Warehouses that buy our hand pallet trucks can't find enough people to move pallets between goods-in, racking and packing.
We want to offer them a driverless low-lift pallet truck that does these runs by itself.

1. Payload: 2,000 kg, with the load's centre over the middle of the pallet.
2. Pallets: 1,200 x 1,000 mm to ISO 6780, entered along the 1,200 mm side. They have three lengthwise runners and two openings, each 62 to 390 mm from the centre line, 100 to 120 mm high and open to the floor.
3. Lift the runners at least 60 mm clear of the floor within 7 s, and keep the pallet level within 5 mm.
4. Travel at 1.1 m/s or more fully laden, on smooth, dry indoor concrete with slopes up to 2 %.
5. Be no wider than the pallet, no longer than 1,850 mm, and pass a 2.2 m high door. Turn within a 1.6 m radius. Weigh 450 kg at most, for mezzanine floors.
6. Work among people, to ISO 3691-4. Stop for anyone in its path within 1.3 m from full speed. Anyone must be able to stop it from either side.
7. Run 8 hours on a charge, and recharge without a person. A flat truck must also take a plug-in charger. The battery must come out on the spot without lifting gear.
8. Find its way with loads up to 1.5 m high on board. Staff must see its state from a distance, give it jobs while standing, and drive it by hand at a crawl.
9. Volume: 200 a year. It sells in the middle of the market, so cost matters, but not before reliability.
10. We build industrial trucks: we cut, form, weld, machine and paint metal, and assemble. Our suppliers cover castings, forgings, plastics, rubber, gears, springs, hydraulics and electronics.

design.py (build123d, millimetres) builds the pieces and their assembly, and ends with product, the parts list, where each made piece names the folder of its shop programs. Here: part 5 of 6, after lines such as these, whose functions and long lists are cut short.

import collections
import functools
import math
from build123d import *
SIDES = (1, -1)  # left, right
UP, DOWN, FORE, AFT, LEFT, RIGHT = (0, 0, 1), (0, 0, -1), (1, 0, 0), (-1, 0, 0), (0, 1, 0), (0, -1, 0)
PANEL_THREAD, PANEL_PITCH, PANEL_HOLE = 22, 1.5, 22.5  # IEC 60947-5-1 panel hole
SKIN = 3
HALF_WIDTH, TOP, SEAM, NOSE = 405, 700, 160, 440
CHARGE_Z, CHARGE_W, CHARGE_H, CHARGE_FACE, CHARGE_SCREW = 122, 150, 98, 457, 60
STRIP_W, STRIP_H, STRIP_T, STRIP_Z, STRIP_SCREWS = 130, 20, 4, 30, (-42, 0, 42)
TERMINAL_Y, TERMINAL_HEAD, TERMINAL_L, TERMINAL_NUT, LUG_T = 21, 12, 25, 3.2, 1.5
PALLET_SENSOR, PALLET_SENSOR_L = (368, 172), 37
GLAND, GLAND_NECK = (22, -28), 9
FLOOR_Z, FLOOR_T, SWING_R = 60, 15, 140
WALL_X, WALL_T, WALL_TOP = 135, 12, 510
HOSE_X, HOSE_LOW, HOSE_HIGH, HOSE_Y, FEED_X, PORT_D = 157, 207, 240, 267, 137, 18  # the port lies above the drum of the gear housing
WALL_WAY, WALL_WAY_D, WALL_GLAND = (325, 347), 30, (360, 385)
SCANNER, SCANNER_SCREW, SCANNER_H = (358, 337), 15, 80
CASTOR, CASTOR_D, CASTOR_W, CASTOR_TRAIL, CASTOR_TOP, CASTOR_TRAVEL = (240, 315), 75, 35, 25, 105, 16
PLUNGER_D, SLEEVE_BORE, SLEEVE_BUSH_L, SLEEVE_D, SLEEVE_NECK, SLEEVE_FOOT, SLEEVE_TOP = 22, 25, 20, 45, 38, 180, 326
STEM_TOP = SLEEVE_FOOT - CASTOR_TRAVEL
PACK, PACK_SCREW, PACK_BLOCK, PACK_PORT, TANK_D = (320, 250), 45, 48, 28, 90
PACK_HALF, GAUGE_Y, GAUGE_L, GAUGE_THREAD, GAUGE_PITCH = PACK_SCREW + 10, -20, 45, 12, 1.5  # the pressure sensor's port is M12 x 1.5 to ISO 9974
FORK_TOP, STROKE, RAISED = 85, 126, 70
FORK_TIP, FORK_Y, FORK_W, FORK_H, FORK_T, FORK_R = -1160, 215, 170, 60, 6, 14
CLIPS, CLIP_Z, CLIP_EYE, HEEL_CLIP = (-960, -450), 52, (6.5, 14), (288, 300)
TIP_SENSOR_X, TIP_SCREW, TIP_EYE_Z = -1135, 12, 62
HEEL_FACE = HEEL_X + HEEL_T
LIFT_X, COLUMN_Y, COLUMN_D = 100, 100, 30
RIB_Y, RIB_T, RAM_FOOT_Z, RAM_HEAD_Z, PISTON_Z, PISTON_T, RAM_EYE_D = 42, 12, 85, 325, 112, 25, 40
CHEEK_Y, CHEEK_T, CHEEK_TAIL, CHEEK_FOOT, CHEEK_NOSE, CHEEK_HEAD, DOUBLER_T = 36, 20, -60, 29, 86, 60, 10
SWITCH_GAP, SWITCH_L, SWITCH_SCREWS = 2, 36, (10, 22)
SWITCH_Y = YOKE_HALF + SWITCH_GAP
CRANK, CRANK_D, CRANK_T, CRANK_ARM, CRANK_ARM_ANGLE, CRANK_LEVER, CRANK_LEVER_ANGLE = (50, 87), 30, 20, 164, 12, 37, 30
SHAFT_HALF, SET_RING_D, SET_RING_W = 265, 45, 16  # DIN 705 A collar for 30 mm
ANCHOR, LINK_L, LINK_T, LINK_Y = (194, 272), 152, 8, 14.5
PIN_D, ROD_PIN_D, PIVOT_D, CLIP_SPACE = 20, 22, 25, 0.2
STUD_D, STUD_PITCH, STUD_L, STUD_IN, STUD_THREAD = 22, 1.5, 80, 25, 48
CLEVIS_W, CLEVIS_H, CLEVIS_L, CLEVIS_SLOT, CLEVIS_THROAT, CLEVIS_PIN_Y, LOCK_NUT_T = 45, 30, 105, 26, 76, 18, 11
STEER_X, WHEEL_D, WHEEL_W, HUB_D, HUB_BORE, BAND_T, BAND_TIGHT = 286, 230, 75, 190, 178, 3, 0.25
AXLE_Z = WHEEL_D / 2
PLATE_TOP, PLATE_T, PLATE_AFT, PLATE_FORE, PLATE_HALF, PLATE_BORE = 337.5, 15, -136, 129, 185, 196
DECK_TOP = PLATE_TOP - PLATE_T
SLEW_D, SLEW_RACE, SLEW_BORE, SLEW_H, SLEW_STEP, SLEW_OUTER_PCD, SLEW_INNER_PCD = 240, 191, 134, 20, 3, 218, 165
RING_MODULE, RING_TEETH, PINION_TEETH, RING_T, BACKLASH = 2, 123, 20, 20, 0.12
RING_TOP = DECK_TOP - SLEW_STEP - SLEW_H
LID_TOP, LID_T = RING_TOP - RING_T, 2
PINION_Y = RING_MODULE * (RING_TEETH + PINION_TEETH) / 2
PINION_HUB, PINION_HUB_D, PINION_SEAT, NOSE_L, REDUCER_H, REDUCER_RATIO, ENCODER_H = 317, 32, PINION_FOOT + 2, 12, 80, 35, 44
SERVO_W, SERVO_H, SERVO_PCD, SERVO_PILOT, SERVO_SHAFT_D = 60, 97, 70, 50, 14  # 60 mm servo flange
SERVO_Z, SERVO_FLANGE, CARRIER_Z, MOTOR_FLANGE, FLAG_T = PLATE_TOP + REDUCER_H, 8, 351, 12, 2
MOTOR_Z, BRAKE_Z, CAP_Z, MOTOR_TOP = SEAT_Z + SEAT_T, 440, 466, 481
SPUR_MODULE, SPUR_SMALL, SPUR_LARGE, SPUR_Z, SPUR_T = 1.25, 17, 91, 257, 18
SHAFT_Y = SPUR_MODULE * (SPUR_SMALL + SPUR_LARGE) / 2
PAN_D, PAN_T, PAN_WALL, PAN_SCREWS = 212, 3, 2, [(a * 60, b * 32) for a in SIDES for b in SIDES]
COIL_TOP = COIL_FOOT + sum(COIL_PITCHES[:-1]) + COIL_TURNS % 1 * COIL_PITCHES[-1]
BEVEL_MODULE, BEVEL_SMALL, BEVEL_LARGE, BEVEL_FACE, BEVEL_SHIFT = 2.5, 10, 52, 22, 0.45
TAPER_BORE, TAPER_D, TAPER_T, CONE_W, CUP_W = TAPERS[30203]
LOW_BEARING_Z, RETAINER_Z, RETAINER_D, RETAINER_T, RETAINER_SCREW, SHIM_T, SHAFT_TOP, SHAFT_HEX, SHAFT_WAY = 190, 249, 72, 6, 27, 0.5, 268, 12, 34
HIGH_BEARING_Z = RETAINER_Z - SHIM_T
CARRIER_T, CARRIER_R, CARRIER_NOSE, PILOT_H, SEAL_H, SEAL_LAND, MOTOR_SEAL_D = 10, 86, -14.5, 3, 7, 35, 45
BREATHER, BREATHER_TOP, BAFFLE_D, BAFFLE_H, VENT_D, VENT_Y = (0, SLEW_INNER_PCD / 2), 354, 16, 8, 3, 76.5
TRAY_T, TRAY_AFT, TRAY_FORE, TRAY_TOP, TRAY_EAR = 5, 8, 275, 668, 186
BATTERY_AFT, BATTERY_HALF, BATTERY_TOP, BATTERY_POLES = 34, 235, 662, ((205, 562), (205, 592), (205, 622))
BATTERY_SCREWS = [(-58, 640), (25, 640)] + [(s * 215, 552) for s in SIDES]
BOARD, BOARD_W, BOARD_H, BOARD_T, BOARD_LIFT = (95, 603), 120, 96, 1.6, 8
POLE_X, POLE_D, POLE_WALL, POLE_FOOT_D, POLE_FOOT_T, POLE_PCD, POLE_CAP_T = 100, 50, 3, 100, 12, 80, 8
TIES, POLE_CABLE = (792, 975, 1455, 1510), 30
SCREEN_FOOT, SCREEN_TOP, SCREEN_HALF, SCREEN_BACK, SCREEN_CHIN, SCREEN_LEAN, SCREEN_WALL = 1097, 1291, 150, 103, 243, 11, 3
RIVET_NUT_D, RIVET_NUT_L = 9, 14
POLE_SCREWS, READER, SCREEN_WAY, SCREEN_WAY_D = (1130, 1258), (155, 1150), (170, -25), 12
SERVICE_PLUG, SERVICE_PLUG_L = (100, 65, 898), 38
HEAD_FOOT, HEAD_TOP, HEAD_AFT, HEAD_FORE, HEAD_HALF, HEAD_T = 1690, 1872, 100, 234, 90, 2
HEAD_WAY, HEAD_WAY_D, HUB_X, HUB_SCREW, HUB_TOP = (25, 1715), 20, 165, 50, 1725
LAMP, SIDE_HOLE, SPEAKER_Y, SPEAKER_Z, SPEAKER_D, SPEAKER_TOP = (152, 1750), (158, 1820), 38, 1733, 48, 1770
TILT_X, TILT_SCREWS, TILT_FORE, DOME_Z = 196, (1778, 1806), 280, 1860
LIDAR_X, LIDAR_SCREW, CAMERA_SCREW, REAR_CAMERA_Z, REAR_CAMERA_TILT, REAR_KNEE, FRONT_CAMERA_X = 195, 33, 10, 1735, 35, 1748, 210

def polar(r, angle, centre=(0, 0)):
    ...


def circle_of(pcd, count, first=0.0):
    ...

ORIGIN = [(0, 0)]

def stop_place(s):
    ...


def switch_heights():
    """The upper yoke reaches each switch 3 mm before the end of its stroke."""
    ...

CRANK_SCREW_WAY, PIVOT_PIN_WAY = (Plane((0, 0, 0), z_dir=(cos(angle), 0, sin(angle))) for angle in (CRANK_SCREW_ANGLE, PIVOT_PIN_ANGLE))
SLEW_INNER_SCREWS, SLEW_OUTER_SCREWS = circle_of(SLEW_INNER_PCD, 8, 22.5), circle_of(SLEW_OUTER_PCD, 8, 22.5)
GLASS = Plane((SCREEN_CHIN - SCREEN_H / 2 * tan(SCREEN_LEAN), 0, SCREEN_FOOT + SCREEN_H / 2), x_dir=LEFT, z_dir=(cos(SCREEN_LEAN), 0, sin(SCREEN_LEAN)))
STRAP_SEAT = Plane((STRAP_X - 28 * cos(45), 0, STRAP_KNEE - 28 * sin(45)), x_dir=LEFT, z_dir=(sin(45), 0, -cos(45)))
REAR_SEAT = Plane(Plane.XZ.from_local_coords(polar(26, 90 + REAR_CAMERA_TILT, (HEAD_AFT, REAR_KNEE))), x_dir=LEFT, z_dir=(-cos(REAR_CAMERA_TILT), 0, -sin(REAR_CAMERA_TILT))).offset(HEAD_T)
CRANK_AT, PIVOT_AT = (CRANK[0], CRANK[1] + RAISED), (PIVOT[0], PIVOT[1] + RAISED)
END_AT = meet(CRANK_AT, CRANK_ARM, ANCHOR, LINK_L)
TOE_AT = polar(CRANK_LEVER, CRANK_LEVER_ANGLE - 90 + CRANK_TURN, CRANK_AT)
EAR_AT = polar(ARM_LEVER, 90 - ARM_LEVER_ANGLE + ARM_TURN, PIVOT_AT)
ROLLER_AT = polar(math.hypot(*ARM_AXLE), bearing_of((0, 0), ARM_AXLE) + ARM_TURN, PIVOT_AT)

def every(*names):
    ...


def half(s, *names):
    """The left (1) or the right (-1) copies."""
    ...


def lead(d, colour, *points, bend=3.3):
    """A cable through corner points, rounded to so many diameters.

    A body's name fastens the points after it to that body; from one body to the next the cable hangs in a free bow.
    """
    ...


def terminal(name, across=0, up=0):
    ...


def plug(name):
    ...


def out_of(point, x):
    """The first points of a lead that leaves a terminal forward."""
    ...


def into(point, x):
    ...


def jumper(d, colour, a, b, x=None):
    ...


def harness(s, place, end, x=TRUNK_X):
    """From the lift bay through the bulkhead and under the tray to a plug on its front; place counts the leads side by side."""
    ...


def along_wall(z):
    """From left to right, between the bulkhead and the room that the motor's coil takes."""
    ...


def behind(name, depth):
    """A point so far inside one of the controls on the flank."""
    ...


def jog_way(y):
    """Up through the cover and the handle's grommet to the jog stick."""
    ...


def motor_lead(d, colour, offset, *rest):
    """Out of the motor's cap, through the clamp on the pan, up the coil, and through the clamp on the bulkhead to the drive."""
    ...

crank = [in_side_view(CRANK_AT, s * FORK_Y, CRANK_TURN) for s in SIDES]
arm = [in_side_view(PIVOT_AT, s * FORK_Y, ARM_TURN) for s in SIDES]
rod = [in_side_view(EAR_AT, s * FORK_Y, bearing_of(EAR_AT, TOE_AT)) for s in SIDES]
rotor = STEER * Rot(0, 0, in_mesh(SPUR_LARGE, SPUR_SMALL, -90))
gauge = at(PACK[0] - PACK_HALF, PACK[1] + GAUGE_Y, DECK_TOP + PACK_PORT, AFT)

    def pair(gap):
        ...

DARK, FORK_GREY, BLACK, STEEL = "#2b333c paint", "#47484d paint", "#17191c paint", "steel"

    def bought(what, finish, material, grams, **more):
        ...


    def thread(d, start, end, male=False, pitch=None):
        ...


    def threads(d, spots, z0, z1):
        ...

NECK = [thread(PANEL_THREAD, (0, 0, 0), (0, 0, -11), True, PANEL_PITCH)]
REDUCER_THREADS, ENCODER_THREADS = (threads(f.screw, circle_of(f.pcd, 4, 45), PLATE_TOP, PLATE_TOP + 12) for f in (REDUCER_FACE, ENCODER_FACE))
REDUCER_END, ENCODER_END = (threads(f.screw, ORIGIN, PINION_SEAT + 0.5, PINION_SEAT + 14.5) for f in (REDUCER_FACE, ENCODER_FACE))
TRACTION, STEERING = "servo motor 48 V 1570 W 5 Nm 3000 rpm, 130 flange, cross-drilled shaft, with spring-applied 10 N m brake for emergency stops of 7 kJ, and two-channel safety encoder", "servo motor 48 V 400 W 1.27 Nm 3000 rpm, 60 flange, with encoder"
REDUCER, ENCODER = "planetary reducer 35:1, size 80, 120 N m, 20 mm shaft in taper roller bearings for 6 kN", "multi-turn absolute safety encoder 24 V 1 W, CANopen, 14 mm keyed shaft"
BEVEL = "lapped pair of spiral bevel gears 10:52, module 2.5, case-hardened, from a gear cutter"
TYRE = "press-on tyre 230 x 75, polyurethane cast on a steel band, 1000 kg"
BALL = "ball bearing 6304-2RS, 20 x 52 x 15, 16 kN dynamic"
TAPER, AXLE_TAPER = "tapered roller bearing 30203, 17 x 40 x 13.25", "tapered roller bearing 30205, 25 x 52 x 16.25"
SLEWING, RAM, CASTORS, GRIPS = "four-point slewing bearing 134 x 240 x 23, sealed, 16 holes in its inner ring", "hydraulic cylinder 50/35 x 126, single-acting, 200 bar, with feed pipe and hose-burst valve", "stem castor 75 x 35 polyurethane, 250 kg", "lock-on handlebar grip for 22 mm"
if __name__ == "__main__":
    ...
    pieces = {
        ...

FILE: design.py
        # At 2,000 kg a rod carries 38 kN as it picks the pallet up. Mean pressure, and the peak at the edge with the pin bent, in MPa:
        # ears 43 and 120, pivots 47 and 110, crank shaft 33 and 65, toe 76 and 100.
        **{name: bought(f"wrapped bush ISO 3547 {size}, steel-backed PTFE fabric, 180 MPa in oscillation", STEEL, STEEL, grams) for name, size, grams in (
            ("Eye bush", "22 x 25 x 20", 15), ("Shouldered bush", "30 x 34 x 20 with flange", 36), ("Pivot bush", "25 x 28 x 16.5 with flange", 18))},
        "Crank toe bush": bought("filament-wound bush 20 x 24 x 25, PTFE-fibre liner, 140 MPa in oscillation", "black plastic", "phenolic laminate", 6),
        **{name: bought("panel nut M22 x 1.5", "zinc steel", "brass", 9, threads=[thread(PANEL_THREAD, (0, 0, 0), (0, 0, 5), pitch=PANEL_PITCH)]) for name in (
            "Stop button nut", "Control nut", "Gland nut", "Jog stick nut", "Card reader nut", "Lamp nut")},
        "Crank collar": bought("set collar DIN 705 A 30", "zinc steel", STEEL, 105, threads=[thread(8, (SET_RING_D / 2, 0, 0), (CRANK_D / 2, 0, 0))]),
        "Terminal stud": bought("flanged brass stud M6 x 25", "brass", "brass", 7, threads=[thread(6, (0, 0, TERMINAL_L), (0, 0, 4), True)]),
        "Terminal nut": bought("thin brass nut ISO 4035 M6", "brass", "brass", 2, threads=[thread(6, (0, 0, 0), (0, 0, TERMINAL_NUT))]),
        "Cable lug": bought("ring lug M6 for 6 mm2, tinned copper", "nickel", "copper", 1),
        "Cable clamp": bought("cable clamp for an 18 mm bundle", "black plastic", "PA6", 6),
        "Lock nut": bought("thin nut ISO 8675 M22 x 1.5", "zinc steel", STEEL, 50, threads=[thread(STUD_D, (0, 0, 0), (0, 0, LOCK_NUT_T), pitch=STUD_PITCH)]),
        "Pole nut": bought("blind rivet nut M6, flush head", "zinc steel", STEEL, 3, threads=[thread(6, (0, 0, 0), (0, 0, -RIVET_NUT_L))]),
        "Roller bearing inner": bought(BALL, STEEL, STEEL, 60),
        "Roller bearing outer": bought(BALL, STEEL, STEEL, 85),
        "Shaft bearing inner": bought(TAPER, STEEL, STEEL, 35),
        "Shaft bearing outer": bought(TAPER, STEEL, STEEL, 20),
        "Wheel bearing inner": bought(AXLE_TAPER, STEEL, STEEL, 100),
        "Wheel bearing outer": bought(AXLE_TAPER, STEEL, STEEL, 50),
        "Bearing shim": bought("shim washer DIN 988 28 x 40 x 0.5", STEEL, STEEL, 2),
        "Pinion shim": bought("shim washer DIN 988 17 x 24 x 0.5", STEEL, STEEL, 1),
        "Axle shim": bought("shim washer DIN 988 25 x 35 x 0.5", STEEL, STEEL, 2),
        "Roller shim": bought("shim washer DIN 988 20 x 28 x 1.5", STEEL, STEEL, 4),
        "Standoff": bought("male-female standoff M3 x 8", "brass", "brass", 2, threads=[thread(3, (0, 0, 0), (0, 0, -TRAY_T), True), thread(3, (0, 0, BOARD_LIFT), (0, 0, 2))]),
        "Oil plug": bought("magnetic oil plug M12 with sealing ring", "zinc steel", STEEL, 13, threads=[thread(12, (0, 0, 0), (0, 0, -9), True)]),
        "Filler plug": bought("closed oil plug M12 with sealing ring", "brass", "brass", 13, threads=[thread(12, (0, 0, 0), (0, 0, -9), True)]),
        "Breather": bought("gearbox breather M8 on a 44 mm pipe, with sintered filter", "brass", "brass", 30, threads=[thread(8, (0, 0, RING_TOP + PILOT_H), (0, 0, LID_TOP + BAFFLE_H + 3), True)]),
        "Shaft seal": bought("radial shaft seal 35 x 52 x 7", "black rubber", "rubber NBR", 13),
        "Motor seal": bought("radial shaft seal 32 x 45 x 7", "black rubber", "rubber NBR", 9),
        "Bumper plug": bought("rubber tube plug for 30 x 2.5", "black rubber", "rubber EPDM", 13),
        "Wall grommet": bought("rubber grommet for a 30 mm hole", "black rubber", "rubber EPDM", 4),
        "Handle grommet": bought("rubber grommet for a 12 mm hole", "black rubber", "rubber EPDM", 0.8),
        "Screen grommet": bought("rubber bend protector for a 12 mm hole", "black rubber", "rubber EPDM", 4),
        "Head grommet": bought("rubber grommet for a 20 mm hole", "black rubber", "rubber EPDM", 1.2),
        "Cable clip": bought("cable saddle with M6 insert", "black plastic", "PA6", 6, threads=[thread(6, (0, 0, 0), (0, 12, 0))]),
        "Cable tie": bought("cable tie 9 x 300", "white plastic", "PA6", 4, flexible=True),
        **{name: bought(f"cable gland M22 x 1.5 with {count}-hole insert", "black plastic", "PA6", 15, threads=[thread(PANEL_THREAD, (0, 0, 0), (0, 0, -GLAND_NECK), True, PANEL_PITCH)])
           for name, count in (("Gland", "three"), ("Wall gland", "two"))},
        "Tyre": bought(TYRE, "#d9752b rubber", "polyurethane", 1000),
        "Tyre band": bought(TYRE, STEEL, STEEL, 1070),
        # At 2,000 kg a roller carries 860 kg, and 1,180 kg with the pallet 68 mm off centre; its bearings last 3,000 hours fully laden.
        "Load roller": bought("pallet truck roller 82 x 110, polyurethane on steel, 1300 kg", "#c9c6c0 plastic", "polyurethane", 1400),
        "Castor stem": bought(CASTORS, "zinc steel", STEEL, 620, threads=[thread(12, (0, 0, STEM_TOP), (0, 0, STEM_TOP + 20), True)]),
        "Castor fork": bought(CASTORS, "zinc steel", STEEL, 400),
        "Castor wheel": bought(CASTORS, "#d9752b rubber", "polyurethane", 380),
        "Cylinder barrel": bought(RAM, BLACK, STEEL, 2600, threads=[thread(8, (-RAM_EYE_D / 2, 0, RAM_FOOT_Z), (-PIN_D / 2, 0, RAM_FOOT_Z))]),
        "Cylinder rod": bought(RAM, "chrome", STEEL, 2100, threads=[thread(8, (-RAM_EYE_D / 2, 0, RAM_HEAD_Z), (-PIN_D / 2, 0, RAM_HEAD_Z))]),
        "Power pack": bought("hydraulic power pack 48 V 840 W, 1 cm3 pump, 0.7 L tank, check, 150 bar relief and 24 V lowering valves", "#3a3d42 paint", STEEL, 8500,
                             threads=[thread(GAUGE_THREAD, (-PACK_HALF, GAUGE_Y, PACK_PORT), (13 - PACK_HALF, GAUGE_Y, PACK_PORT), pitch=GAUGE_PITCH)]),
        "Pressure sensor": bought("two-channel pressure sensor 24 V, 250 bar, M12 x 1.5", "stainless steel", "stainless steel 304", 70, threads=[thread(GAUGE_THREAD, (0, 0, 0), (0, 0, -10), True, GAUGE_PITCH)]),
        "Slewing inner ring": bought(SLEWING, STEEL, STEEL, 2200),
        "Slewing outer ring": bought(SLEWING, STEEL, STEEL, 2500, threads=threads(8, SLEW_OUTER_SCREWS, DECK_TOP, DECK_TOP - SLEW_H)),
        "Bevel pinion": bought(BEVEL, STEEL, STEEL, 215, threads=threads(6, ORIGIN, SHAFT_TOP, SHAFT_TOP - 16)),
        "Crown wheel": bought(BEVEL, STEEL, STEEL, 1150),
        "Traction motor": bought(TRACTION, BLACK, STEEL, 4600, threads=threads(4, PAN_SCREWS, BRAKE_Z, BRAKE_Z - 10)),
        "Traction brake": bought(TRACTION, "zinc steel", STEEL, 1300),
        "Traction encoder": bought(TRACTION, "black plastic", "aluminium", 150),
        "Traction rotor": bought(TRACTION, STEEL, STEEL, 2300),
        "Steering motor": bought(STEERING, BLACK, "aluminium", 950),
        "Steering rotor": bought(STEERING, STEEL, STEEL, 450),
        "Reducer case": bought(REDUCER, "aluminium", "aluminium", 1700, threads=REDUCER_THREADS + threads(5, circle_of(SERVO_PCD, 4, 45), SERVO_Z, SERVO_Z - 14)),
        "Reducer output": bought(REDUCER, STEEL, STEEL, 420, threads=REDUCER_END),
        "Reducer input": bought(REDUCER, STEEL, STEEL, 100),
        "Steering encoder": bought(ENCODER, BLACK, "aluminium", 250, threads=ENCODER_THREADS),
        "Encoder shaft": bought(ENCODER, STEEL, STEEL, 130, threads=ENCODER_END),
        "Battery": bought("LiFePO4 battery 51.2 V 60 Ah with BMS, protection and thermistors, steel case with two grips", "#24508f paint", STEEL, 32000, threads=[thread(8, (TRAY_FORE, y, z), (TRAY_FORE - 14, y, z)) for y, z in BATTERY_SCREWS]),
        "Traction drive": bought("servo drive 48 V 40 A, 120 A peak, with 24 V logic supply, safe stop 1, safe torque off, safe brake and encoder outputs", "aluminium", "aluminium", 950),
        "Steering drive": bought("servo drive 48 V 12 A, 36 A peak, with 24 V logic supply and safe torque off", "aluminium", "aluminium", 420),

        "Battery plug": bought("two-pole battery connector 120 A, plug and socket", "#b3261e plastic", "PC", 200),
        "Key switch": bought("key switch off, automatic, manual, 60 V, 22 mm", "chrome", "zinc", 60, threads=NECK),
        "Isolator": bought("battery isolator switch 60 V 150 A, M22 neck", "#b3261e plastic", "PA6-GF30", 180, threads=NECK),
        "Reset button": bought("push button 24 V, 22 mm", "#24508f plastic", "PA6", 35, threads=NECK),
        "Charge socket": bought("charging socket 60 V 25 A, two poles and two pilot contacts that break first, with cap, 22 mm", "black plastic", "PA6-GF30", 40, threads=NECK),
        "Precharge relay": bought("pre-charge relay 60 V with 22 ohm 50 W resistor, 24 V coil", "aluminium", "aluminium", 70),
        "Socket relay": bought("relay 60 V 30 A with a forcibly guided break contact, 24 V coil", "black plastic", "PBT-GF30", 70),
        "Main contactor": bought("contactor 48 V 150 A, 24 V coil", "black plastic", "PBT-GF30", 420),
        "Pump contactor": bought("contactor 48 V 50 A with mirror contact, 24 V coil", "black plastic", "PBT-GF30", 300),
        "Charge relay": bought("relay 60 V 60 A, 24 V coil", "black plastic", "PBT-GF30", 160),
        "Fuse holder": bought("fuse box 60 V: 80 A main, 50 A dock, 30 A pump, 25 A socket, 20 A steering, 15 A converter and 3 A pre-charge fuses", "#3a3d42 plastic", "PA6-GF30", 220),
        "Return bar": bought("insulated bus bar 150 A", "black plastic", "PA6-GF30", 120),
        "Computer": bought("fanless industrial computer 12 V 45 W with CAN, Ethernet and radio", "#55595e paint", "aluminium", 1000),
        "Safety controller": bought("safety controller 24 V 6 W, PL d, with speed and angle monitoring", "#e8c317 plastic", "PC", 350),
        "Converter 24 V": bought("DC-DC converter 48 V to 24 V 150 W", "aluminium", "aluminium", 130),
        "Converter 12 V": bought("DC-DC converter 48 V to 12 V 100 W", "aluminium", "aluminium", 130),
        "Scanner": bought("safety laser scanner 24 V 4 W, 270 degrees", "#15171a plastic", "PC", 330, threads=threads(5, pair(SCANNER_SCREW), 0, 12)),
        "Lift switch": bought("inductive proximity switch 24 V, 5 mm range", "#e8c317 plastic", "PBT-GF30", 25),
        "Zero switch": bought("inductive proximity switch 24 V, 5 mm range", "#e8c317 plastic", "PBT-GF30", 25),
        "Tip sensor": bought("photoelectric sensor 24 V with test input", "black plastic", "PC", 45, threads=threads(4, [(TIP_SENSOR_X, s * TIP_SCREW) for s in SIDES], FORK_TOP - FORK_T, FORK_TOP - FORK_T - 8)),
        "Pallet sensor": bought("photoelectric pallet sensor 24 V, beam slanted down, with M12 plug", "black plastic", "PBT-GF30", 90),
        "Stop button": bought("emergency stop button 40 mm, two break contacts, 22 mm", "#c0281e plastic", "PA6", 70, threads=NECK),
        "Jog stick": bought("Hall-effect jog stick 24 V with two-channel enabling button, 22 mm", "white plastic", "PA6", 30, threads=NECK),
        "Grip": bought(GRIPS, "#1b2036 rubber", "rubber", 50),
        "Grip collar": bought(GRIPS, "aluminium", "aluminium", 7),
        "Grip cap": bought(GRIPS, "aluminium", "aluminium", 3),
        "Display": bought("touch display 10.1 inch 12 V 8 W with USB port", "#10182b plastic", "glass", 620),
        "Card reader": bought("RFID card reader 5 V, M22 neck", "#f0b400 plastic", "ABS", 70, threads=NECK),
        "Lamp": bought("red, amber and green LED lamp 12 V 2 W under an opal dome, 22 mm", "#d8d4de plastic", "PC", 70, threads=NECK),
        "Speaker": bought("loudspeaker 50 mm 3 W 8 ohm", "#8b8e8c plastic", "ABS", 45),
        "Fork camera": bought("depth camera 5 V 3 W, USB", "#15171a plastic", "aluminium", 110, threads=threads(4, pair(CAMERA_SCREW), 0, 8)),
        "Floor camera": bought("depth camera 5 V 3 W, USB", "#15171a plastic", "aluminium", 110, threads=threads(4, pair(CAMERA_SCREW), 0, 8)),
        "Front camera": bought("colour camera 5 V 1 W, USB", "#15171a plastic", "aluminium", 60),
        "Dome camera": bought("wide-angle dome camera 12 V 3 W", "#0d0e10 plastic", "PC", 180, threads=threads(4, pair(CAMERA_SCREW), 0, 8)),
        "Lidar": bought("lidar 12 V 4 W, 360 degrees", "#15171a plastic", "PC", 150),
        "Head hub": bought("USB and Ethernet hub 12 V 30 W with three switched outputs for each lamp, and audio outputs", "black plastic", "ABS", 140, threads=threads(4, [(HUB_X, s * HUB_SCREW) for s in SIDES], HEAD_FOOT + SKIN, HEAD_FOOT + 12)),
        "Pallet": bought("plastic pallet 1200 x 1000 x 150, three runners", "#0a74c4 plastic", "HDPE", 14000, prop=True),
        "Carton": bought("corrugated carton 535 x 415 x 400", "#a98652 paper", "card", 900, prop=True),
    }
    pieces["Rod stud"]["threads"] = [thread(STUD_D, (0, 0, STUD_L), (0, 0, STUD_L - STUD_THREAD), True, STUD_PITCH)]
    pieces["Clevis"]["threads"] = [thread(STUD_D, (-CLEVIS_L, 0, 0), (-CLEVIS_THROAT, 0, 0), pitch=STUD_PITCH)]

    NAMED = ((1, "left"), (-1, "right"))
    bodies = {
        "frame": ["Floor plate-1"],
        "forks": every("Fork", "Fork nose", "Heel stop", "Doubler", "Cheek", "Gusset", "Heel plate", "Lower yoke", "Upper yoke", "Rib", "Shouldered bush", "Pivot bush", "Tip sensor", "Tip sensor screw", "Cable clip", "Cable clip screw", "Heel clip screw", "Cylinder rod", "Pallet", "Carton")
        + half(-1, "Cylinder pin", "Cylinder clip", "Cylinder set screw"),
        "crank": every("Crank shaft", "Crank collar", "Collar set screw", "Bell crank", "Crank set screw", "Crank end bush", "Crank toe bush"),
        "drive unit": every("Gear housing", "Housing dowel", "Oil plug", "Filler plug", "Motor seal", "Shaft bearing outer", "Bearing shim", "Bearing retainer", "Retainer screw", "Bearing carrier", "Carrier screw", "Wheel bearing outer", "Shaft seal", "Housing lid", "Ring gear",
                            "Housing screw", "Slewing inner ring", "Motor seat", "Zero flag", "Seat screw", "Breather", "Traction motor", "Traction brake", "Traction encoder", "Motor screw", "Cable pan", "Pan drum", "Pan rim", "Pan screw", "Pan clamp screw") + ["Cable clamp-1"],
        "drive wheel": every("Wheel shaft", "Wheel bearing inner", "Axle sleeve", "Axle shim", "Crown wheel", "Crown washer", "Crown screw", "Wheel hub", "Tyre band", "Tyre", "Wheel screw"),
        "upright shaft": every("Bevel pinion", "Pinion shim", "Shaft bearing inner", "Bearing sleeve", "Spur wheel", "Spur washer", "Spur screw"),
        "traction rotor": every("Traction rotor", "Motor pinion", "Motor spring pin"),
        "steering pinion": every("Reducer output", "Steering pinion", "Pinion washer", "Pinion screw"),
        "encoder pinion": every("Encoder shaft", "Encoder pinion", "Encoder washer", "Encoder pinion screw"),
        "steering rotor": every("Steering rotor", "Reducer input"),
    }
    for s, side in NAMED:
        bodies |= {
            f"{side} link": half(s, "Link plate", "Link pin", "Link clip"),
            f"{side} rod": half(s, "Push rod", "Rod eye", "Rod pin", "Eye spring pin", "Rod stud", "Lock nut", "Clevis", "Clevis pin", "Clevis spring pin"),
            f"{side} arm": half(s, "Arm plate", "Arm ear", "Arm web", "Eye bush", "Pivot pin", "Pivot spring pin", "Roller axle", "Axle spring pin", "Roller shim", "Roller sleeve", "Roller bearing inner"),
            f"{side} roller": half(s, "Load roller", "Roller bearing outer"),
            f"{side} plunger": half(s, "Castor plunger", "Castor washer", "Castor screw", "Castor stem"),
            f"{side} castor fork": half(s, "Castor fork"),
            f"{side} castor wheel": half(s, "Castor wheel")}

    def joined(how, name, other):
        """Each copy of the first with the copy of the second that it belongs to."""
        a, b = (x if isinstance(x, list) else every(x) for x in (name, other))
        return [[copy, b[k * len(b) // len(a)], how] for k, copy in enumerate(a)]

    CRANK_BUSHES, YOKE_BUSHES = half(1, "Shouldered bush"), half(-1, "Shouldered bush")
    joins = [join for how, pairs in {
        "weld": [  # MAG fillets; TIG on the thin sheet of the head and the cable pan
            ("Bulkhead", "Floor plate"), ("Foot plate", "Bulkhead"), ("Top bracket", "Bulkhead"), ("Cylinder lug", "Foot plate"), ("Cylinder lug", "Bulkhead"), ("Web", "Bulkhead"), ("Web", "Floor plate"),
            ("Deck", "Web"), ("Deck", "Bulkhead"), ("Link lug", "Deck"), ("Castor sleeve", "Deck"), ("Skirt", "Floor plate"), ("Skirt stay", "Skirt"), ("Skirt stay", "Bulkhead"), ("Bumper", "Floor plate"),
            ("Fork nose", "Fork"), ("Heel stop", "Fork"), ("Doubler", "Fork"), ("Cheek", "Fork"), ("Gusset", "Fork"), ("Gusset", "Cheek"), ("Gusset", "Doubler"), ("Cheek", "Heel plate"), ("Cheek", "Upper yoke"), (every("Cheek")[1:3], "Lower yoke"), ("Fork", "Heel plate"), ("Lower yoke", "Heel plate"), ("Upper yoke", "Heel plate"),
            ("Rib", "Heel plate"), ("Rib", "Lower yoke"), ("Rib", "Upper yoke"), ("Rod eye", "Push rod"), ("Rod stud", "Push rod"), ("Arm ear", "Arm web"), ("Arm plate", "Arm ear"),
            ("Back wall", "Shroud"), ("Shroud lip", "Shroud"), ("Pole foot", "Pole"), ("Pole cap", "Pole"), ("Head side", "Head frame"), ("Pan drum", "Cable pan"), ("Pan rim", "Cable pan")],
        "press": [
            ("Bumper plug", "Bumper"), ("Lug bush", "Link lug"), (CRANK_BUSHES, "Cheek"), (YOKE_BUSHES, every("Lower yoke", "Upper yoke")), ("Pivot bush", "Doubler"), ("Crank end bush", "Bell crank"),
            ("Crank toe bush", "Bell crank"), ("Eye bush", "Arm ear"), ("Sleeve bush", "Castor sleeve"), ("Eye spring pin", "Rod eye"), ("Eye spring pin", "Rod pin"),
            ("Clevis spring pin", "Clevis"), ("Clevis spring pin", "Clevis pin"), ("Pivot spring pin", every("Arm ear")[::2]), ("Pivot spring pin", "Pivot pin"), ("Axle spring pin", every("Arm plate")[::2]),
            ("Axle spring pin", "Roller axle"), ("Roller bearing outer", "Load roller"), ("Housing dowel", "Gear housing"), ("Shaft bearing inner", "Bevel pinion"), ("Wheel bearing outer", "Bearing carrier"),
            ("Wheel bearing inner", "Wheel shaft"), ("Shaft seal", "Bearing carrier"), ("Motor seal", "Ring gear"), ("Tyre band", "Wheel hub"), ("Motor spring pin", "Motor pinion"), ("Motor spring pin", "Traction rotor"), ("Grip", "Handlebar"),
            ("Plate dowel", "Deck"), ("Pole dowel", "Pole bridge"), ("Bracket nut", "Camera bracket"), ("Port nut", "Screen back"),
            ("Skirt nut", "Skirt"), ("Angle nut", "Screen angle"), ("Head nut", "Head frame"), ("Lidar nut", "Head frame"), ("Tilt nut", "Head side"), ("Strap nut", "Speaker panel"), ("Front camera nut", "Speaker panel")],
        "solder": [("Terminal stud", "Contact strip")],  # silver-brazed by torch
        "crimp": [("Pole nut", "Pole")],
        "snap": [("Cylinder clip", "Cylinder pin"), ("Column clip", "Column"), ("Link clip", "Link pin"), ("Handle grommet", "Handle base"), ("Screen grommet", "Screen case"), ("Head grommet", "Head frame"), ("Wall grommet", "Bulkhead")],
        "glue": [("Spur screw", "Bevel pinion"), ("Crown screw", "Wheel shaft"), ("Pinion screw", "Reducer output"), ("Encoder pinion screw", "Encoder shaft"), ("Wheel screw", "Wheel shaft"),
                 ("Retainer screw", "Gear housing"), ("Castor screw", "Castor plunger"), ("Castor stem", "Castor plunger"), ("Crank set screw", "Bell crank"),
                 ("Cover tab", "Cover"), ("Display", "Screen case"), ("Speaker", "Speaker panel")],
        "tie": [("Cable tie", "Pole")],
        "rests": [("Pallet", half(1, "Fork")), ("Pallet", half(-1, "Fork")), (half(1, "Carton"), "Pallet"), (half(-1, "Carton"), half(1, "Carton"))],
    }.items() for a, b in pairs for join in joined(how, a, b)]

    def joint(name, kind, carrier, moves, spot, axis, **more):
        return {"name": name, "type": kind, "on": carrier, "moves": moves, "at": spot, "axis": axis, **more}

    def across(spot, y):
        return (spot[0], y, spot[1])

    joints = [
        joint("steering", "hinge", "frame", "drive unit", (STEER_X, 0, RING_TOP + SLEW_H / 2), UP, range=[-180, 180]),
        joint("traction", "hinge", "drive unit", "drive wheel", (STEER_X, 0, AXLE_Z), LEFT),
        joint("lift", "slide", "frame", "forks", (LIFT_X, 0, RAM_HEAD_Z), UP, range=[-RAISED, STROKE - RAISED]),
        joint("upright shaft", "hinge", "drive unit", "upright shaft", (STEER_X, SHAFT_Y, HIGH_BEARING_Z - CUP_W), UP),
        joint("traction rotor", "hinge", "drive unit", "traction rotor", (STEER_X, 0, MOTOR_Z), UP),
        joint("steering pinion", "hinge", "frame", "steering pinion", (STEER_X, -PINION_Y, PLATE_TOP), UP),
        joint("steering rotor", "hinge", "frame", "steering rotor", (STEER_X, -PINION_Y, SERVO_Z), UP),
        joint("encoder pinion", "hinge", "frame", "encoder pinion", (STEER_X, PINION_Y, PLATE_TOP), UP),
        joint("crank", "hinge", "forks", "crank", across(CRANK_AT, 0), LEFT)]
    stops = [{"joint": "lift", "at": end, "between": ["Cylinder rod-1", "Cylinder barrel-1"]} for end in (-RAISED, STROKE - RAISED)]
    loops, springs = [], []
    for s, side in NAMED:
        y, post = s * FORK_Y, (CASTOR[0], s * CASTOR[1])
        joints += [
            joint(f"{side} link", "hinge", "frame", f"{side} link", across(ANCHOR, y), LEFT),
            joint(f"{side} rod", "hinge", "crank", f"{side} rod", across(TOE_AT, y), LEFT),
            joint(f"{side} arm", "hinge", "forks", f"{side} arm", across(PIVOT_AT, y), LEFT),
            joint(f"{side} roller", "hinge", f"{side} arm", f"{side} roller", across(ROLLER_AT, y), LEFT),
            joint(f"{side} castor spring", "slide", "frame", f"{side} plunger", (*post, SLEEVE_FOOT), UP, range=[0, CASTOR_TRAVEL]),
            joint(f"{side} castor swivel", "hinge", f"{side} plunger", f"{side} castor fork", (*post, CASTOR_TOP - 15), UP),
            joint(f"{side} castor wheel", "hinge", f"{side} castor fork", f"{side} castor wheel", (post[0] - CASTOR_TRAIL, post[1], CASTOR_D / 2), LEFT)]
        loops += [{"between": [f"{side} link", "crank"], "at": across(END_AT, y), "axis": LEFT}, {"between": [f"{side} rod", f"{side} arm"], "at": across(EAR_AT, y), "axis": LEFT}]
        stops += [{"joint": f"{side} castor spring", "at": end, "between": half(s, stop, "Castor sleeve")} for end, stop in ((0, "Castor washer"), (CASTOR_TRAVEL, "Castor stem"))]
        springs += [{"copy": half(s, "Castor spring")[0], "from": [f"{side} plunger", (*post, CASTOR_TOP)], "to": ["frame", (*post, SLEEVE_FOOT)]}]
    couples = [
        {"follows": "upright shaft", "drive": "traction", "ratio": BEVEL_LARGE / BEVEL_SMALL, "between": ["Bevel pinion-1", "Crown wheel-1"]},
        {"follows": "traction rotor", "drive": "upright shaft", "ratio": -SPUR_LARGE / SPUR_SMALL, "between": ["Motor pinion-1", "Spur wheel-1"]},
        {"follows": "steering pinion", "drive": "steering", "ratio": -RING_TEETH / PINION_TEETH, "between": ["Steering pinion-1", "Ring gear-1"]},
        {"follows": "encoder pinion", "drive": "steering", "ratio": -RING_TEETH / PINION_TEETH, "between": ["Encoder pinion-1", "Ring gear-1"]},
        {"follows": "steering rotor", "drive": "steering pinion", "ratio": REDUCER_RATIO, "between": ["Reducer input-1", "Reducer output-1"], "unit": True}]

    # Traction: 5 N m x 27.8 x 0.9. Steering: 1.27 N m x 215.25 x 0.85, and twice that at the drive's current limit. Lift: 140 and 150 bar on a 50 mm piston, 3 L/min; 2,000 kg takes 105 bar, or 134 with friction.
    drives = [
        {"joint": "traction", "by": ["Traction motor-1", "Traction rotor-1"], "rated": 125, "peak": 375, "speed": 646, "brake": True},
        {"joint": "steering", "by": ["Steering motor-1", "Steering rotor-1"], "rated": 230, "peak": 460, "speed": 84, "brake": False},
        {"joint": "lift", "by": ["Cylinder barrel-1", "Cylinder rod-1"], "rated": 27400, "peak": 29400, "speed": 25, "brake": True}]

    # Supply rails
    #   51.2 V, 80 A: battery > two-pole plug > main fuse > isolator > fuse box > main contactor > traction drive; back over the return bar and the plug (10 mm2).
    #   51.2 V, 30 A and 20 A: main contactor > fuse box > pump contactor (10 mm2) and steering drive (4 mm2), each on its own fuse.
    #   51.2 V, 3 A: fuse box > pre-charge relay (1.5 mm2), which fills the drives through 22 ohm for a second before the main contactor closes. The key switch wakes the battery's own cut-out.
    #   51.2 V, 40 A: charging strips > charge relay > 50 A fuse; the relay closes only at the dock (6 mm2).
    #   51.2 V, 20 A: charging socket > socket relay > 25 A fuse (4 mm2). The charger's pilot pair feeds the relay's coil, so the open socket is dead, and a flat battery still wakes.
    #   51.2 V, 15 A: fuse box > converters. 24 V, 6 A: IO board, safety controller, both drives' logic, and through them coils, valve, sensors and scanners.
    #   12 V, 8 A: computer, head hub, and from the computer's port the display.
    # Drivers and inputs
    #   Traction motor, 38 A: traction drive, 11 mm motor cable. Its brake and encoder: the same drive, 6 mm cable beside it.
    #   Steering motor, 11 A, and its encoder: steering drive, 9 mm hybrid cable. Absolute encoder: the same drive, 5 mm cable.
    #   Pump motor, 22 A: pump contactor. Its coil and the lowering valve: outputs of the IO board, each through a contact of the safety controller, 4 mm leads. Charge relay: IO board.
    #   Pump contactor's mirror contact: safety controller, which drops the main contactor if the pump runs unasked or for more than 8 s.
    #   Pressure sensor: safety controller, which stops the pump and bars travel if lifting takes more than 145 bar, or about 2,200 kg.
    #   Scanners and tip sensors: safety controller, stop category 1. Pump and lowering valve go off at once; the motor brakes at 1 m/s2, then its torque goes off and the brake falls in.
    #   If the speed strays from that ramp, or the supply fails, the brake stops the truck alone: 10 N m give 2.4 kN, again 1 m/s2 at 2,380 kg, and take 2 kJ of its 7.
    #   From 1.3 m/s that is 0.85 m, and 1.1 m with 0.2 s of response; the longest field reaches 1.3 m.
    #   Stop buttons: the same, and then the main contactor drops until the reset button is pressed.
    #   Socket relay's break contact: safety controller, which keeps torque off and the brake on while a charger is plugged in, 3 mm lead.
    #   Both safety encoders: safety controller, which picks the scanners' fields by speed and angle, narrows them at the dock, and allows 0.3 m/s forks first.
    #   The computer runs forks first by itself only in zones that its map marks as fenced off; the safety controller can't check that.
    #   Key switch at manual, with the jog stick's enabling button held: safety controller, over a four-core lead of its own; it mutes the scanners and allows 0.3 m/s.
    #   Pallet, lift and zero sensors, the jog stick's two axes, battery monitor and the repeated tip signals: inputs of the IO board, 3 mm leads. Board and drives talk CAN with the computer.
    #   Cameras, lidar, lamps (one core for each colour) and speakers: head hub, two red cables up the pole (data and supply) and the display's thin sound lead. Display and card reader: black cable up the pole.
    plus, minus, monitor = [(BATTERY_AFT - 5, y + 10, z) for y, z in BATTERY_POLES]
    over = BATTERY_TOP + 10  # the pole's leads cross above the battery's way out
    stud, eye_z, rear = (NOSE - 1 - TERMINAL_NUT - LUG_T / 2, TERMINAL_Y + 6), CLIP_Z + CLIP_EYE[1] + RAISED, POLE_X - POLE_CABLE
    cables = [
        lead(12, "black", (HOSE_X, 18, HOSE_LOW), (HOSE_X, 85, HOSE_LOW), (HOSE_X, 145, HOSE_HIGH), (HOSE_X, HOSE_Y, HOSE_HIGH), *into((PACK[0] - PACK_SCREW - 20, HOSE_Y, DECK_TOP + PACK_PORT), HOSE_X), bend=4),  # hydraulic hose DN6
        lead(7, "red", plus, (plus[0], 288, plus[2]), (250, 288, plus[2]), *into(terminal("Battery plug", -12, 14), 250)),
        lead(7, "black", minus, (minus[0], 274, minus[2]), (262, 274, minus[2]), *into(terminal("Battery plug", -17, -2), 262)),
        jumper(7, "red", terminal("Battery plug", 14, 14), terminal("Fuse holder", 22, 28)),
        # The leads of the four controls hang in loops in the bay, so that the panel draws 200 mm clear; a gland grips the isolator's two.
        *[lead(7, "red", *out_of(terminal("Fuse holder", 8, up), 218), *[(x, WALL_GLAND[0] + 3.6 * s, WALL_GLAND[1]) for x in (218, 110)], (110, 380 + 4 * s, 230), (66 + 4 * s, 345, 230), (72 + 4 * s, 331, 488),
               Vector(behind("Isolator", 13)) + (4 * s, 0, 0)) for s, up in ((1, 14), (-1, -28))],
        lead(6, "grey", behind("Charge socket", 25), behind("Charge socket", 50), (40, 372, 205), (85, 355, 205), *[(x, WALL_WAY[0] + 2, WALL_WAY[1] - 7) for x in (85, 200)], *into(terminal("Socket relay", 12, -8), 200)),
        jumper(5, "red", terminal("Socket relay", 12, 8), terminal("Fuse holder", -6, -28)),
        jumper(5, "black", terminal("Socket relay", -12, 8), terminal("Return bar", -14, -10), 208),
        lead(3, "yellow", *out_of(terminal("Socket relay", -12, -8), 214), (214, 186, 428), (374, 174, 428), (374, 112, 545), *into(terminal("Safety controller", 24, -36), 374)),
        jumper(7, "red", terminal("Fuse holder", -22, 28), terminal("Main contactor", 14, -14)),
        jumper(7, "red", terminal("Main contactor", -14, -14), terminal("Fuse holder", -22, 14), 234),
        jumper(7, "red", terminal("Fuse holder", -22), terminal("Pump contactor", -12, 10)),
        lead(5, "red", *out_of(terminal("Fuse holder", -22, -14), 232), *along_wall(440), *into(terminal("Steering drive", -20, -40), 222)),
        jumper(7, "red", terminal("Pump contactor", 12, -10), (PACK[0] - 43, PACK[1] - 12, 470), 245),
        lead(7, "red", *out_of(terminal("Main contactor", -14, 14), 227), *along_wall(466), (222, -140, 482), *into(terminal("Traction drive", 45, 47), 222)),
        lead(3, "red", *out_of(terminal("Fuse holder", -22, -28), 240), *along_wall(425), (214, -200, 362), *into(terminal("Precharge relay", 12, 5), 214)),
        jumper(3, "red", terminal("Precharge relay", 0, 8), terminal("Traction drive", 45, -45)),
        lead(3, "yellow", *out_of(terminal("Safety controller", -8, -38), 376), (376, -230, 440), *into(terminal("Precharge relay", -10, -5), 300)),
        lead(7, "black", *out_of(terminal("Battery plug", -12, -16), 254), (254, 200, 428), *into(terminal("Return bar", 12, 10), 254)),
        jumper(7, "black", terminal("Return bar", 12, -10), (PACK[0] - 43, PACK[1] + 12, 495), 236),
        lead(7, "black", *out_of(terminal("Return bar", -14, 10), 200), (200, 92, 456), *along_wall(456)[1:], (232, -140, 472), *into(terminal("Traction drive", 25, 37), 232)),
        jumper(5, "black", terminal("Traction drive", 45, -20), terminal("Steering drive", -20, -20)),
        lead(6, "red", (*stud, CHARGE_Z + STRIP_Z), (420, 56, CHARGE_Z + STRIP_Z), (412, 254, 175), (181, 254, 175), (181, 254, 362), (181, 171, 362), (181, 171, 455), (181, 150, 455)),
        lead(6, "black", (*stud, CHARGE_Z - STRIP_Z), (420, 56, CHARGE_Z - STRIP_Z), (412, 254, 166), (172, 254, 166), (174, 254, 358), (174, 184, 358), (162, 164, 381), (162, 145, 381)),
        jumper(6, "red", terminal("Charge relay", 12, -10), terminal("Fuse holder", -8, 2)),
        lead(5, "red", *out_of(terminal("Fuse holder", 6), 262), (262, 299, 580), (298, 262, 580), (298, 219, 580)),
        lead(5, "black", *out_of(terminal("Return bar"), 246), (246, 120, 505), (298, 185, 505), (298, 185, 562)),
        jumper(5, "grey", terminal("Converter 12 V", 12), terminal("Converter 24 V", 12)),
        jumper(4, "grey", terminal("Converter 24 V", -12, 10), plug("supply")),
        jumper(4, "grey", terminal("Converter 24 V", -12, -10), terminal("Safety controller", 18, 12)),
        jumper(4, "grey", terminal("Converter 12 V", -12, 10), terminal("Computer", 50, -13), 350),

        motor_lead(11, "orange", 3.2, (250, -235, COIL_TOP), *into(terminal("Traction drive", -10, -25), 250)),
        motor_lead(6, "green", -5.6, (262, -228, COIL_TOP), *into(terminal("Traction drive", -25, -25), 262)),
        lead(9, "orange", *out_of(terminal("Steering drive", 0, 20), STEER_X - SERVO_W / 2)),
        lead(5, "green", (175, -111, 388), (175, -60, 388), (175, 40, 364), *into((STEER_X - SERVO_W / 2, PINION_Y, 364), 175)),
        jumper(5, "violet", terminal("Computer", -20, -30), terminal("Traction drive", 10, 50), 358),
        jumper(5, "violet", terminal("Traction drive", 45), terminal("Steering drive", -20)),
        jumper(4, "violet", plug("bus"), terminal("Computer", 50, 30), 350),
        jumper(5, "grey", terminal("Computer", 36), terminal("Safety controller", -18)),
        jumper(5, "yellow", terminal("Safety controller", -18, -38), terminal("Traction drive", -25, 35), 370),
        lead(4, "yellow", *out_of(terminal("Safety controller", -24, -30), 382), (382, -190, 488), (206, -190, 488), *into(terminal("Steering drive", -15, 45), 206)),
        lead(4, "grey", *out_of(terminal("Converter 24 V"), 388), (388, -200, 540), (345, -300, 450), terminal("Traction drive", -40, 15)),
        jumper(4, "grey", terminal("Traction drive", 45, 15), terminal("Steering drive", -20, 15)),
        jumper(4, "green", terminal("Safety controller", -24, -14), terminal("Traction drive", -10, 20), 364),
        lead(4, "green", (STEER_X, PINION_Y, PLATE_TOP + ENCODER_H), (STEER_X, PINION_Y, 410), (372, 135, 440), (372, 135, 520), *into(terminal("Safety controller", 8, -38), 372)),
        lead(3, "yellow", *out_of(terminal("Safety controller", 8, 40), 362), (362, -2, 668), *jog_way(-2)),
        *[jumper(3, "grey", terminal("Safety controller", 24, up), plug(f"tip {side}"), x) for up, side, x in ((-22, "right", 356), (-28, "left", 360))],
        lead(3, "yellow", behind("Key switch", 30), behind("Key switch", 46), (52, 356, 255), (30, 350, 255), (30, 328, 575), (50, 300, 575), (356, 262, 575), *into(terminal("Safety controller", 24, 4), 384)),
        lead(3, "yellow", behind("Reset button", 30), behind("Reset button", 46), (98, 350, 255), (122, 346, 255), (122, 330, 569), (135, 302, 569), (356, 258, 569), *into(terminal("Safety controller", 24, -4), 384)),
        lead(4, "yellow", *out_of(terminal("Safety controller", 18, -38), 364), (364, 190, 468), (260, 190, 468), *into(terminal("Main contactor"), 230)),
        jumper(4, "grey", plug("pump"), terminal("Safety controller", 24, 28), 361),
        lead(4, "yellow", *out_of(terminal("Safety controller", 10, -10), 369), (369, 184, 452), (260, 184, 420), *into(terminal("Pump contactor", -12, -8), 230)),
        lead(4, "yellow", *out_of(tuple((gauge * Pos(0, 0, GAUGE_L)).position), 205), (212, 196, 440), (382, 180, 440), (382, 120, 545), *into(terminal("Safety controller", 16, -30), 382)),
        jumper(4, "grey", plug("charge"), terminal("Charge relay", -12, 8), 345),
        jumper(4, "grey", plug("lower"), terminal("Safety controller", 18, 38), 366),
        lead(4, "yellow", *out_of(terminal("Safety controller", 18, -10), 390), (388, 230, 552), (380, 310, 470), (PACK[0], 326, 440), (PACK[0], 326, DECK_TOP + PACK_BLOCK / 2 + 17)),
        lead(3, "grey", *out_of(plug("battery"), 314), (314, 67, 668), (314, 265, 660), (200, 263, monitor[2]), (monitor[0], 263, monitor[2]), monitor),
        lead(3, "grey", behind("Key switch", 30), behind("Key switch", 42), (44, 360, 265), (20, 354, 265), (20, 325, 560), (monitor[0] - 4, 290, monitor[2]), (monitor[0] - 4, *monitor[1:])),
        lead(3, "grey", *out_of(plug("jog"), 324), (324, 2, 662), *jog_way(2)),
        lead(3, "grey", (156, 0, PLATE_TOP + 14), (156, 0, 400), (153, 72, 420), (153, 72, 497), (215, 142, 497), (318, 142, 497), (318, plug("zero")[1], 530), *into(plug("zero"), 318)),
        *[lead(3, "grey", (WALL_X - 7, -SWITCH_Y - SWITCH_L, z), (WALL_X - 7, -215, z), *harness(-1, place, plug(name))) for z, place, name in zip(switch_heights(), (-2, -1), ("forks down", "forks up"))],

        *[lead(7, "#6e1f28", *start, (366, -280, z), (GLAND[0] + 2.5, -280, z), (GLAND[0] + 2.5, -266 + y, over - y), *[(GLAND[0] + 2.5, GLAND[1] + y, height) for height in (over - y, 755)],
               (rear, y, 765), (rear, y, 1600), (56, HEAD_WAY[0] + y, 1660), *into((HUB_X - 22, HEAD_WAY[0] + y, HEAD_WAY[1]), 56))
          for start, y, z in ((out_of(terminal("Computer", -55, -5), 366), 3.7, 572), ([*out_of(terminal("Converter 12 V", -12, -10), 378), (378, -200, 584)], -3.7, 584))],
        lead(6, "black", *out_of(terminal("Computer", -40, -23), 356), (356, -270, 560), (GLAND[0] - 4, -270, 560), (GLAND[0] - 4, -266, over), *[(GLAND[0] - 4, GLAND[1], z) for z in (over, 750)],
             (rear + 3.5, -9.8, 772), (rear + 3.5, -9.8, 1000), (85, -45, 1030), (*SCREEN_WAY, 1020), *into(tuple(GLASS.from_local_coords((SCREEN_WAY[1], -40, -SCREEN_WALL - 16))), SCREEN_WAY[0])),
        lead(3, "black", (READER[0], 13 - SCREEN_HALF, READER[1]), *into(tuple(GLASS.from_local_coords((-70, -40, -SCREEN_WALL - 16))), READER[0])),
        lead(4, "black", tuple(GLASS.from_local_coords((-SCREEN_WAY[1], -40, -SCREEN_WALL - 16))), (SCREEN_WAY[0], -SCREEN_WAY[1], 1140), (SCREEN_WAY[0], -SCREEN_WAY[1], 1055),
             (POLE_X + 8, POLE_D / 2 + 4, 1010), (POLE_X, POLE_D / 2 + 4, 950), (*SERVICE_PLUG[:2], 925), SERVICE_PLUG),  # the display's service lead
        lead(3, "black", *out_of((HUB_X - 22, HEAD_WAY[0], HEAD_WAY[1] - 6), 48), (48, 10, 1660), *[(*polar(POLE_D / 2 + 11, angle, (POLE_X, 0)), z) for angle, z in ((215, 1600), (260, 1545), (305, 1480), (350, 1415), (35, 1360), (80, 1322))],
             (POLE_X - 4, 31, 1300), (POLE_X - 4, 31, 1045), (SCREEN_WAY[0] + 2.4, -SCREEN_WAY[1], 1045), (SCREEN_WAY[0] + 2.4, -SCREEN_WAY[1], 1130), tuple(GLASS.from_local_coords((40, -40, -SCREEN_WALL - 16)))),  # the display's sound
        lead(12, "black", SERVICE_PLUG, (*SERVICE_PLUG[:2], SERVICE_PLUG[2] - SERVICE_PLUG_L)),  # its moulded socket
        lead(3, "black", (150, 0, HUB_TOP), (150, 0, 1795), tuple(REAR_SEAT.from_local_coords((0, -42, 14))), tuple(REAR_SEAT.from_local_coords((0, -14, 14)))),
        lead(3, "black", (178, 0, HUB_TOP), *into((FRONT_CAMERA_X - 14, 0, 1790), 178)),
        lead(3, "black", (168, 10, HUB_TOP), (168, 10, 1810), (LIDAR_X, 0, 1835), (LIDAR_X, 0, HEAD_TOP)),
        lead(3, "black", (160, -12, HUB_TOP), (160, -12, 1822), (TILT_FORE + 7, 0, 1822), (TILT_FORE + 7, 0, DOME_Z - 17)),
        lead(4, "black", (168, -45, HUB_TOP), (168, -45, 1790), (262, -50, 1790), (285, -62, 1730), (255, -92, 1660), *[tuple(STRAP_SEAT.from_local_coords((u, 0, 14))) for u in (-104, -60)], bend=9)]
    for s, side in NAMED:
        y, button_lead = s * (FORK_Y + FORK_W / 2 - FORK_T - CLIP_EYE[0]), tuple((stop_place(s) * Pos(0, 0, -34)).position + Vector(10.5, 0, 0))
        cables += [
            lead(4, "yellow", *out_of(button_lead, 372), *into(terminal("Safety controller", s * 8, 24), 372)),
            lead(6, "yellow", *[(SCANNER[0], s * SCANNER[1], z) for z in (FLOOR_Z + SCANNER_H, 185)], (300, s * 282, 185), (176, s * 282, 185), (176, s * 282, 350), (238, s * 282, 350), (238, s * 282, 542), (380, s * 240, 542),
                 *into(terminal("Safety controller", s * 8, -24), 380)),
            lead(3, "grey", "forks", *out_of((TIP_SENSOR_X + 14, s * FORK_Y, eye_z), -1090), (-1020, y, eye_z), (HEEL_FACE + CLIP_EYE[0], y, eye_z),
                 *[(HEEL_FACE + CLIP_EYE[0], s * (HEEL_CLIP[0] - CLIP_EYE[1]), HEEL_CLIP[1] + RAISED + up) for up in (-40, 35)], (70, s * 315, HEEL_CLIP[1] + RAISED + 35), (70, s * 315, 220),
                 "frame", (112, s * WALL_WAY[0], 220), *harness(s, 0, terminal("Safety controller", s * 16, -44), 357)),  # the hanging loop takes up the stroke
            lead(3, "grey", *out_of((13, s * PALLET_SENSOR[0], PALLET_SENSOR[1]), 50), (50, s * PALLET_SENSOR[0], 85), (112, s * 350, 85), *harness(s, 1, plug(f"pallet {side}"))),  # its plug draws out through the wall
            lead(3, "black", (LAMP[0], s * 45, HUB_TOP), (LAMP[0], s * 45, LAMP[1]), (LAMP[0], s * (HEAD_HALF - 13), LAMP[1])),
            lead(3, "black", *out_of((HUB_X + 22, s * SPEAKER_Y, HUB_TOP - 7), 197), *into((HEAD_FORE - 20, s * SPEAKER_Y, SPEAKER_Z), 204))]

    def put(copies, way=None, travel=0):
        """One step: the copies come in straight from that way."""
        copies = copies if isinstance(copies, list) else [copies] if copies.startswith("@") else every(copies)
        return {"put": copies, "from": tuple(way), "travel": travel} if way is not None else {"put": copies}

    def thread_in(copies, *moves):
        """One step in several moves (way, distance), from the place outward."""
        return {**put(copies), "path": [tuple(Vector(way).normalized() * distance) for way, distance in moves]}

    def group(name, *steps):
        return {"group": name, "steps": list(steps)}

    def both_sides(name, travel):
        return [put(half(s, name), (0, s, 0), travel) for s in SIDES]

    def along(place, way):
        return (place * Pos(way)).position - place.position

    def bearing(name, k):
        return [f"{name} inner-{k}", f"{name} outer-{k}"]

    def linkage(s, side):
        """Crank, push rod, arm and roller of one fork, built on the bench."""
        k = SIDES.index(s)
        lengthwise, rod_up, arm_up = along(rod[k], FORE), along(rod[k], UP), along(arm[k], UP)
        return [
            group(f"{side} roller", put(half(s, "Load roller")), put(bearing("Roller bearing", 2 * k + 1), LEFT, 20), put(half(s, "Roller sleeve"), RIGHT, 110), put(bearing("Roller bearing", 2 * k + 2), RIGHT, 20)),
            group(f"{side} rod", put(half(s, "Push rod")), put(half(s, "Rod eye"), -lengthwise, 40), put(half(s, "Rod stud"), lengthwise, 40), put(half(s, "Lock nut"), lengthwise, 50), put(half(s, "Clevis"), lengthwise, 40)),
            group(f"{side} crank", put(half(s, "Bell crank")), put(half(s, "Crank end bush", "Crank toe bush"), LEFT, 30)),
            group(f"{side} linkage", put(half(s, "Arm web")), *[put([copy], way, 40) for name in ("Arm ear", "Arm plate", "Eye bush") for copy, way in zip(half(s, name), (LEFT, RIGHT))],
                  put(f"@{side} roller", DOWN, 100), put(half(s, "Roller shim"), DOWN, 100), put(half(s, "Roller axle"), LEFT, 150), put(half(s, "Axle spring pin"), -arm_up, 60),
                  put(f"@{side} rod", UP, 100), put(half(s, "Rod pin"), LEFT, 140), put(half(s, "Eye spring pin"), rod_up, 60),
                  put(f"@{side} crank", UP, 100), put(half(s, "Clevis pin"), LEFT, 80), put(half(s, "Clevis spring pin"), -rod_up, 60))]

    order = [
        put("Floor plate"), put("Bulkhead", UP, 40), put("Foot plate", DOWN, 40), put("Cylinder lug", AFT, 150), put("Web", UP, 470), put("Skirt stay", FORE, 60),
        *[step for s, side in NAMED for step in (group(f"{side} deck", put(half(s, "Deck")), put(half(s, "Link lug", "Castor sleeve"), DOWN, 40)), put(f"@{side} deck", UP, 350))],
        put("Top bracket", UP, 40), group("skirt", put("Skirt"), put("Skirt nut", AFT, 20)), put("@skirt", FORE, 350), put("Wall grommet", AFT, 150), put("Wall gland", FORE, 320), put("Bumper", FORE, 500), put("Bumper plug", AFT, 40), *both_sides("Lug bush", 250),
        put(every("Sleeve bush")[::2], UP, 220), put(every("Sleeve bush")[1::2], DOWN, 200), put("Plate dowel", UP, 240),
        put("Lift switch", AFT, 150), put("Lift switch screw", AFT, 150),
        put(every("Cylinder barrel", "Cylinder rod"), AFT, 200), thread_in(half(1, "Cylinder pin"), (LEFT, 110), (AFT, 150)), thread_in(half(1, "Cylinder clip"), (UP, 50), (AFT, 150)), put(half(1, "Cylinder set screw"), AFT, 150),

        *[step for s, side in NAMED for step in linkage(s, side)],
        group("fork frame", put("Heel plate"), put("Lower yoke", FORE, 40), put("Rib", FORE, 130), put("Upper yoke", UP, 40), put("Fork", DOWN, 80), put("Cheek", DOWN, 360), put("Gusset", DOWN, 80), put("Doubler", DOWN, 80), put("Fork nose", AFT, 140), put("Heel stop", UP, 320),
              *[thread_in([copy], ((0, s, 0), 25), (FORE, 150)) for copy, s in zip(CRANK_BUSHES, SIDES * 2)], thread_in(YOKE_BUSHES, (UP, 30), (FORE, 80)),
              *[thread_in([copy], ((0, -s, 0), 20), (DOWN, 80)) for copy, s in zip(every("Pivot bush"), SIDES * 2)],
              put("Tip sensor", DOWN, 80), put("Tip sensor screw", UP, 30), *[thread_in(every("Cable clip")[2 * k:2 * k + 2], ((0, -s, 0), DOUBLER_T + 4), (DOWN, 80)) for k, s in enumerate(SIDES)],
              *both_sides("Cable clip screw", 30), put(every("Cable clip")[4:], FORE, 120), put("Heel clip screw", AFT, 40),
              *[step for s, side in NAMED for step in (put(f"@{side} linkage", DOWN, 200), put(half(s, "Pivot pin"), (0, s, 0), 190))], put("Pivot spring pin", -along(arm[0], PIVOT_PIN_WAY.z_dir), 160),
              put("Crank collar", FORE, 250), put("Crank shaft", LEFT, 600), put("Collar set screw", FORE, 250), put("Crank set screw", along(crank[0], CRANK_SCREW_WAY.z_dir), 400)),
        put("@fork frame", AFT, 300), put(half(-1, "Cylinder pin"), LEFT, 520), thread_in(["Cylinder clip-3"], (UP, 14), (LEFT, 450)), thread_in(["Cylinder clip-4"], (UP, 14), (RIGHT, 450)),
        put(half(-1, "Cylinder set screw"), AFT, 1400), put("Column", UP, 500), put("Column clip", AFT, 200), put("Column set screw", AFT, 1400),
        *[step for s in SIDES for way in [(0, s, 0)] for through_deck in [((FORE, 118), (way, 35), (UP, 450))] for step in (
            thread_in(half(s, "Link plate"), *through_deck), thread_in(half(s, "Link pin")[:1], (way, 55), (AFT, 20), (UP, 110), (way, 250)), put(half(s, "Link pin")[1:], way, 300), thread_in(half(s, "Link clip"), *through_deck))],

        group("left castor", put(half(1, "Castor stem", "Castor fork", "Castor wheel")), put(half(1, "Castor plunger"), UP, 30), put(half(1, "Castor spring"), UP, 240)),
        group("right castor", put(half(-1, "Castor stem", "Castor fork", "Castor wheel")), put(half(-1, "Castor plunger"), UP, 30), put(half(-1, "Castor spring"), UP, 240)),
        put("@left castor", DOWN, 340), put("@right castor", DOWN, 340), put("Castor washer", UP, 220), put("Castor screw", UP, 240),
        thread_in(every("Scanner"), (UP, 140), (FORE, 200)), put("Scanner screw", DOWN, 60),
        *[group(f"{side} strip", put(half(s, "Contact strip")), put(half(s, "Terminal stud"), AFT, 20)) for s, side in NAMED],
        group("charge block", put("Charge block"), *[put(f"@{side} strip", FORE, 40) for _, side in NAMED], put("Contact screw", FORE, 40), put("Contact nut", AFT, 20),
              put(every("Terminal nut")[:2], AFT, 20), put("Cable lug", AFT, 20), put(every("Terminal nut")[2:], AFT, 20)), put("@charge block", FORE, 80), put("Charge block screw", FORE, 60),

        group("upright shaft", put("Bevel pinion"), put("Pinion shim", UP, 100), put(bearing("Shaft bearing", 1), UP, 100), put("Bearing sleeve", UP, 90), put(bearing("Shaft bearing", 2), UP, 50)),
        group("wheel shaft", put("Bearing carrier"), put(bearing("Wheel bearing", 1), RIGHT, 40), put("Shaft seal", RIGHT, 20), put("Wheel shaft", RIGHT, 100), put("Axle sleeve", LEFT, 80),
              put(["Axle shim-1"], LEFT, 60), put(bearing("Wheel bearing", 2), LEFT, 60), put(["Axle shim-2"], LEFT, 40),
              put("Crown wheel", LEFT, 40), put("Crown washer", LEFT, 20), put("Crown screw", LEFT, 30)),
        group("wheel", put("Wheel hub"), put(every("Tyre band", "Tyre"), RIGHT, 100)),
        group("traction motor", put(every("Traction motor", "Traction brake", "Traction encoder", "Traction rotor")), put("Motor pinion", DOWN, 40), put("Motor spring pin", along(rotor, LEFT), 120)),
        group("steering plate", put("Drive plate"), put(every("Reducer case", "Reducer output", "Reducer input"), UP, 70), put(every("Steering encoder", "Encoder shaft"), UP, 70), put(every("Reducer screw", "Encoder screw"), DOWN, 60),
              put(every("Steering motor", "Steering rotor"), UP, 40), put("Steering motor screw", UP, 120), put(every("Steering pinion", "Encoder pinion"), DOWN, 40),
              put(every("Pinion washer", "Encoder washer"), DOWN, 20), put(every("Pinion screw", "Encoder pinion screw"), DOWN, 30)),
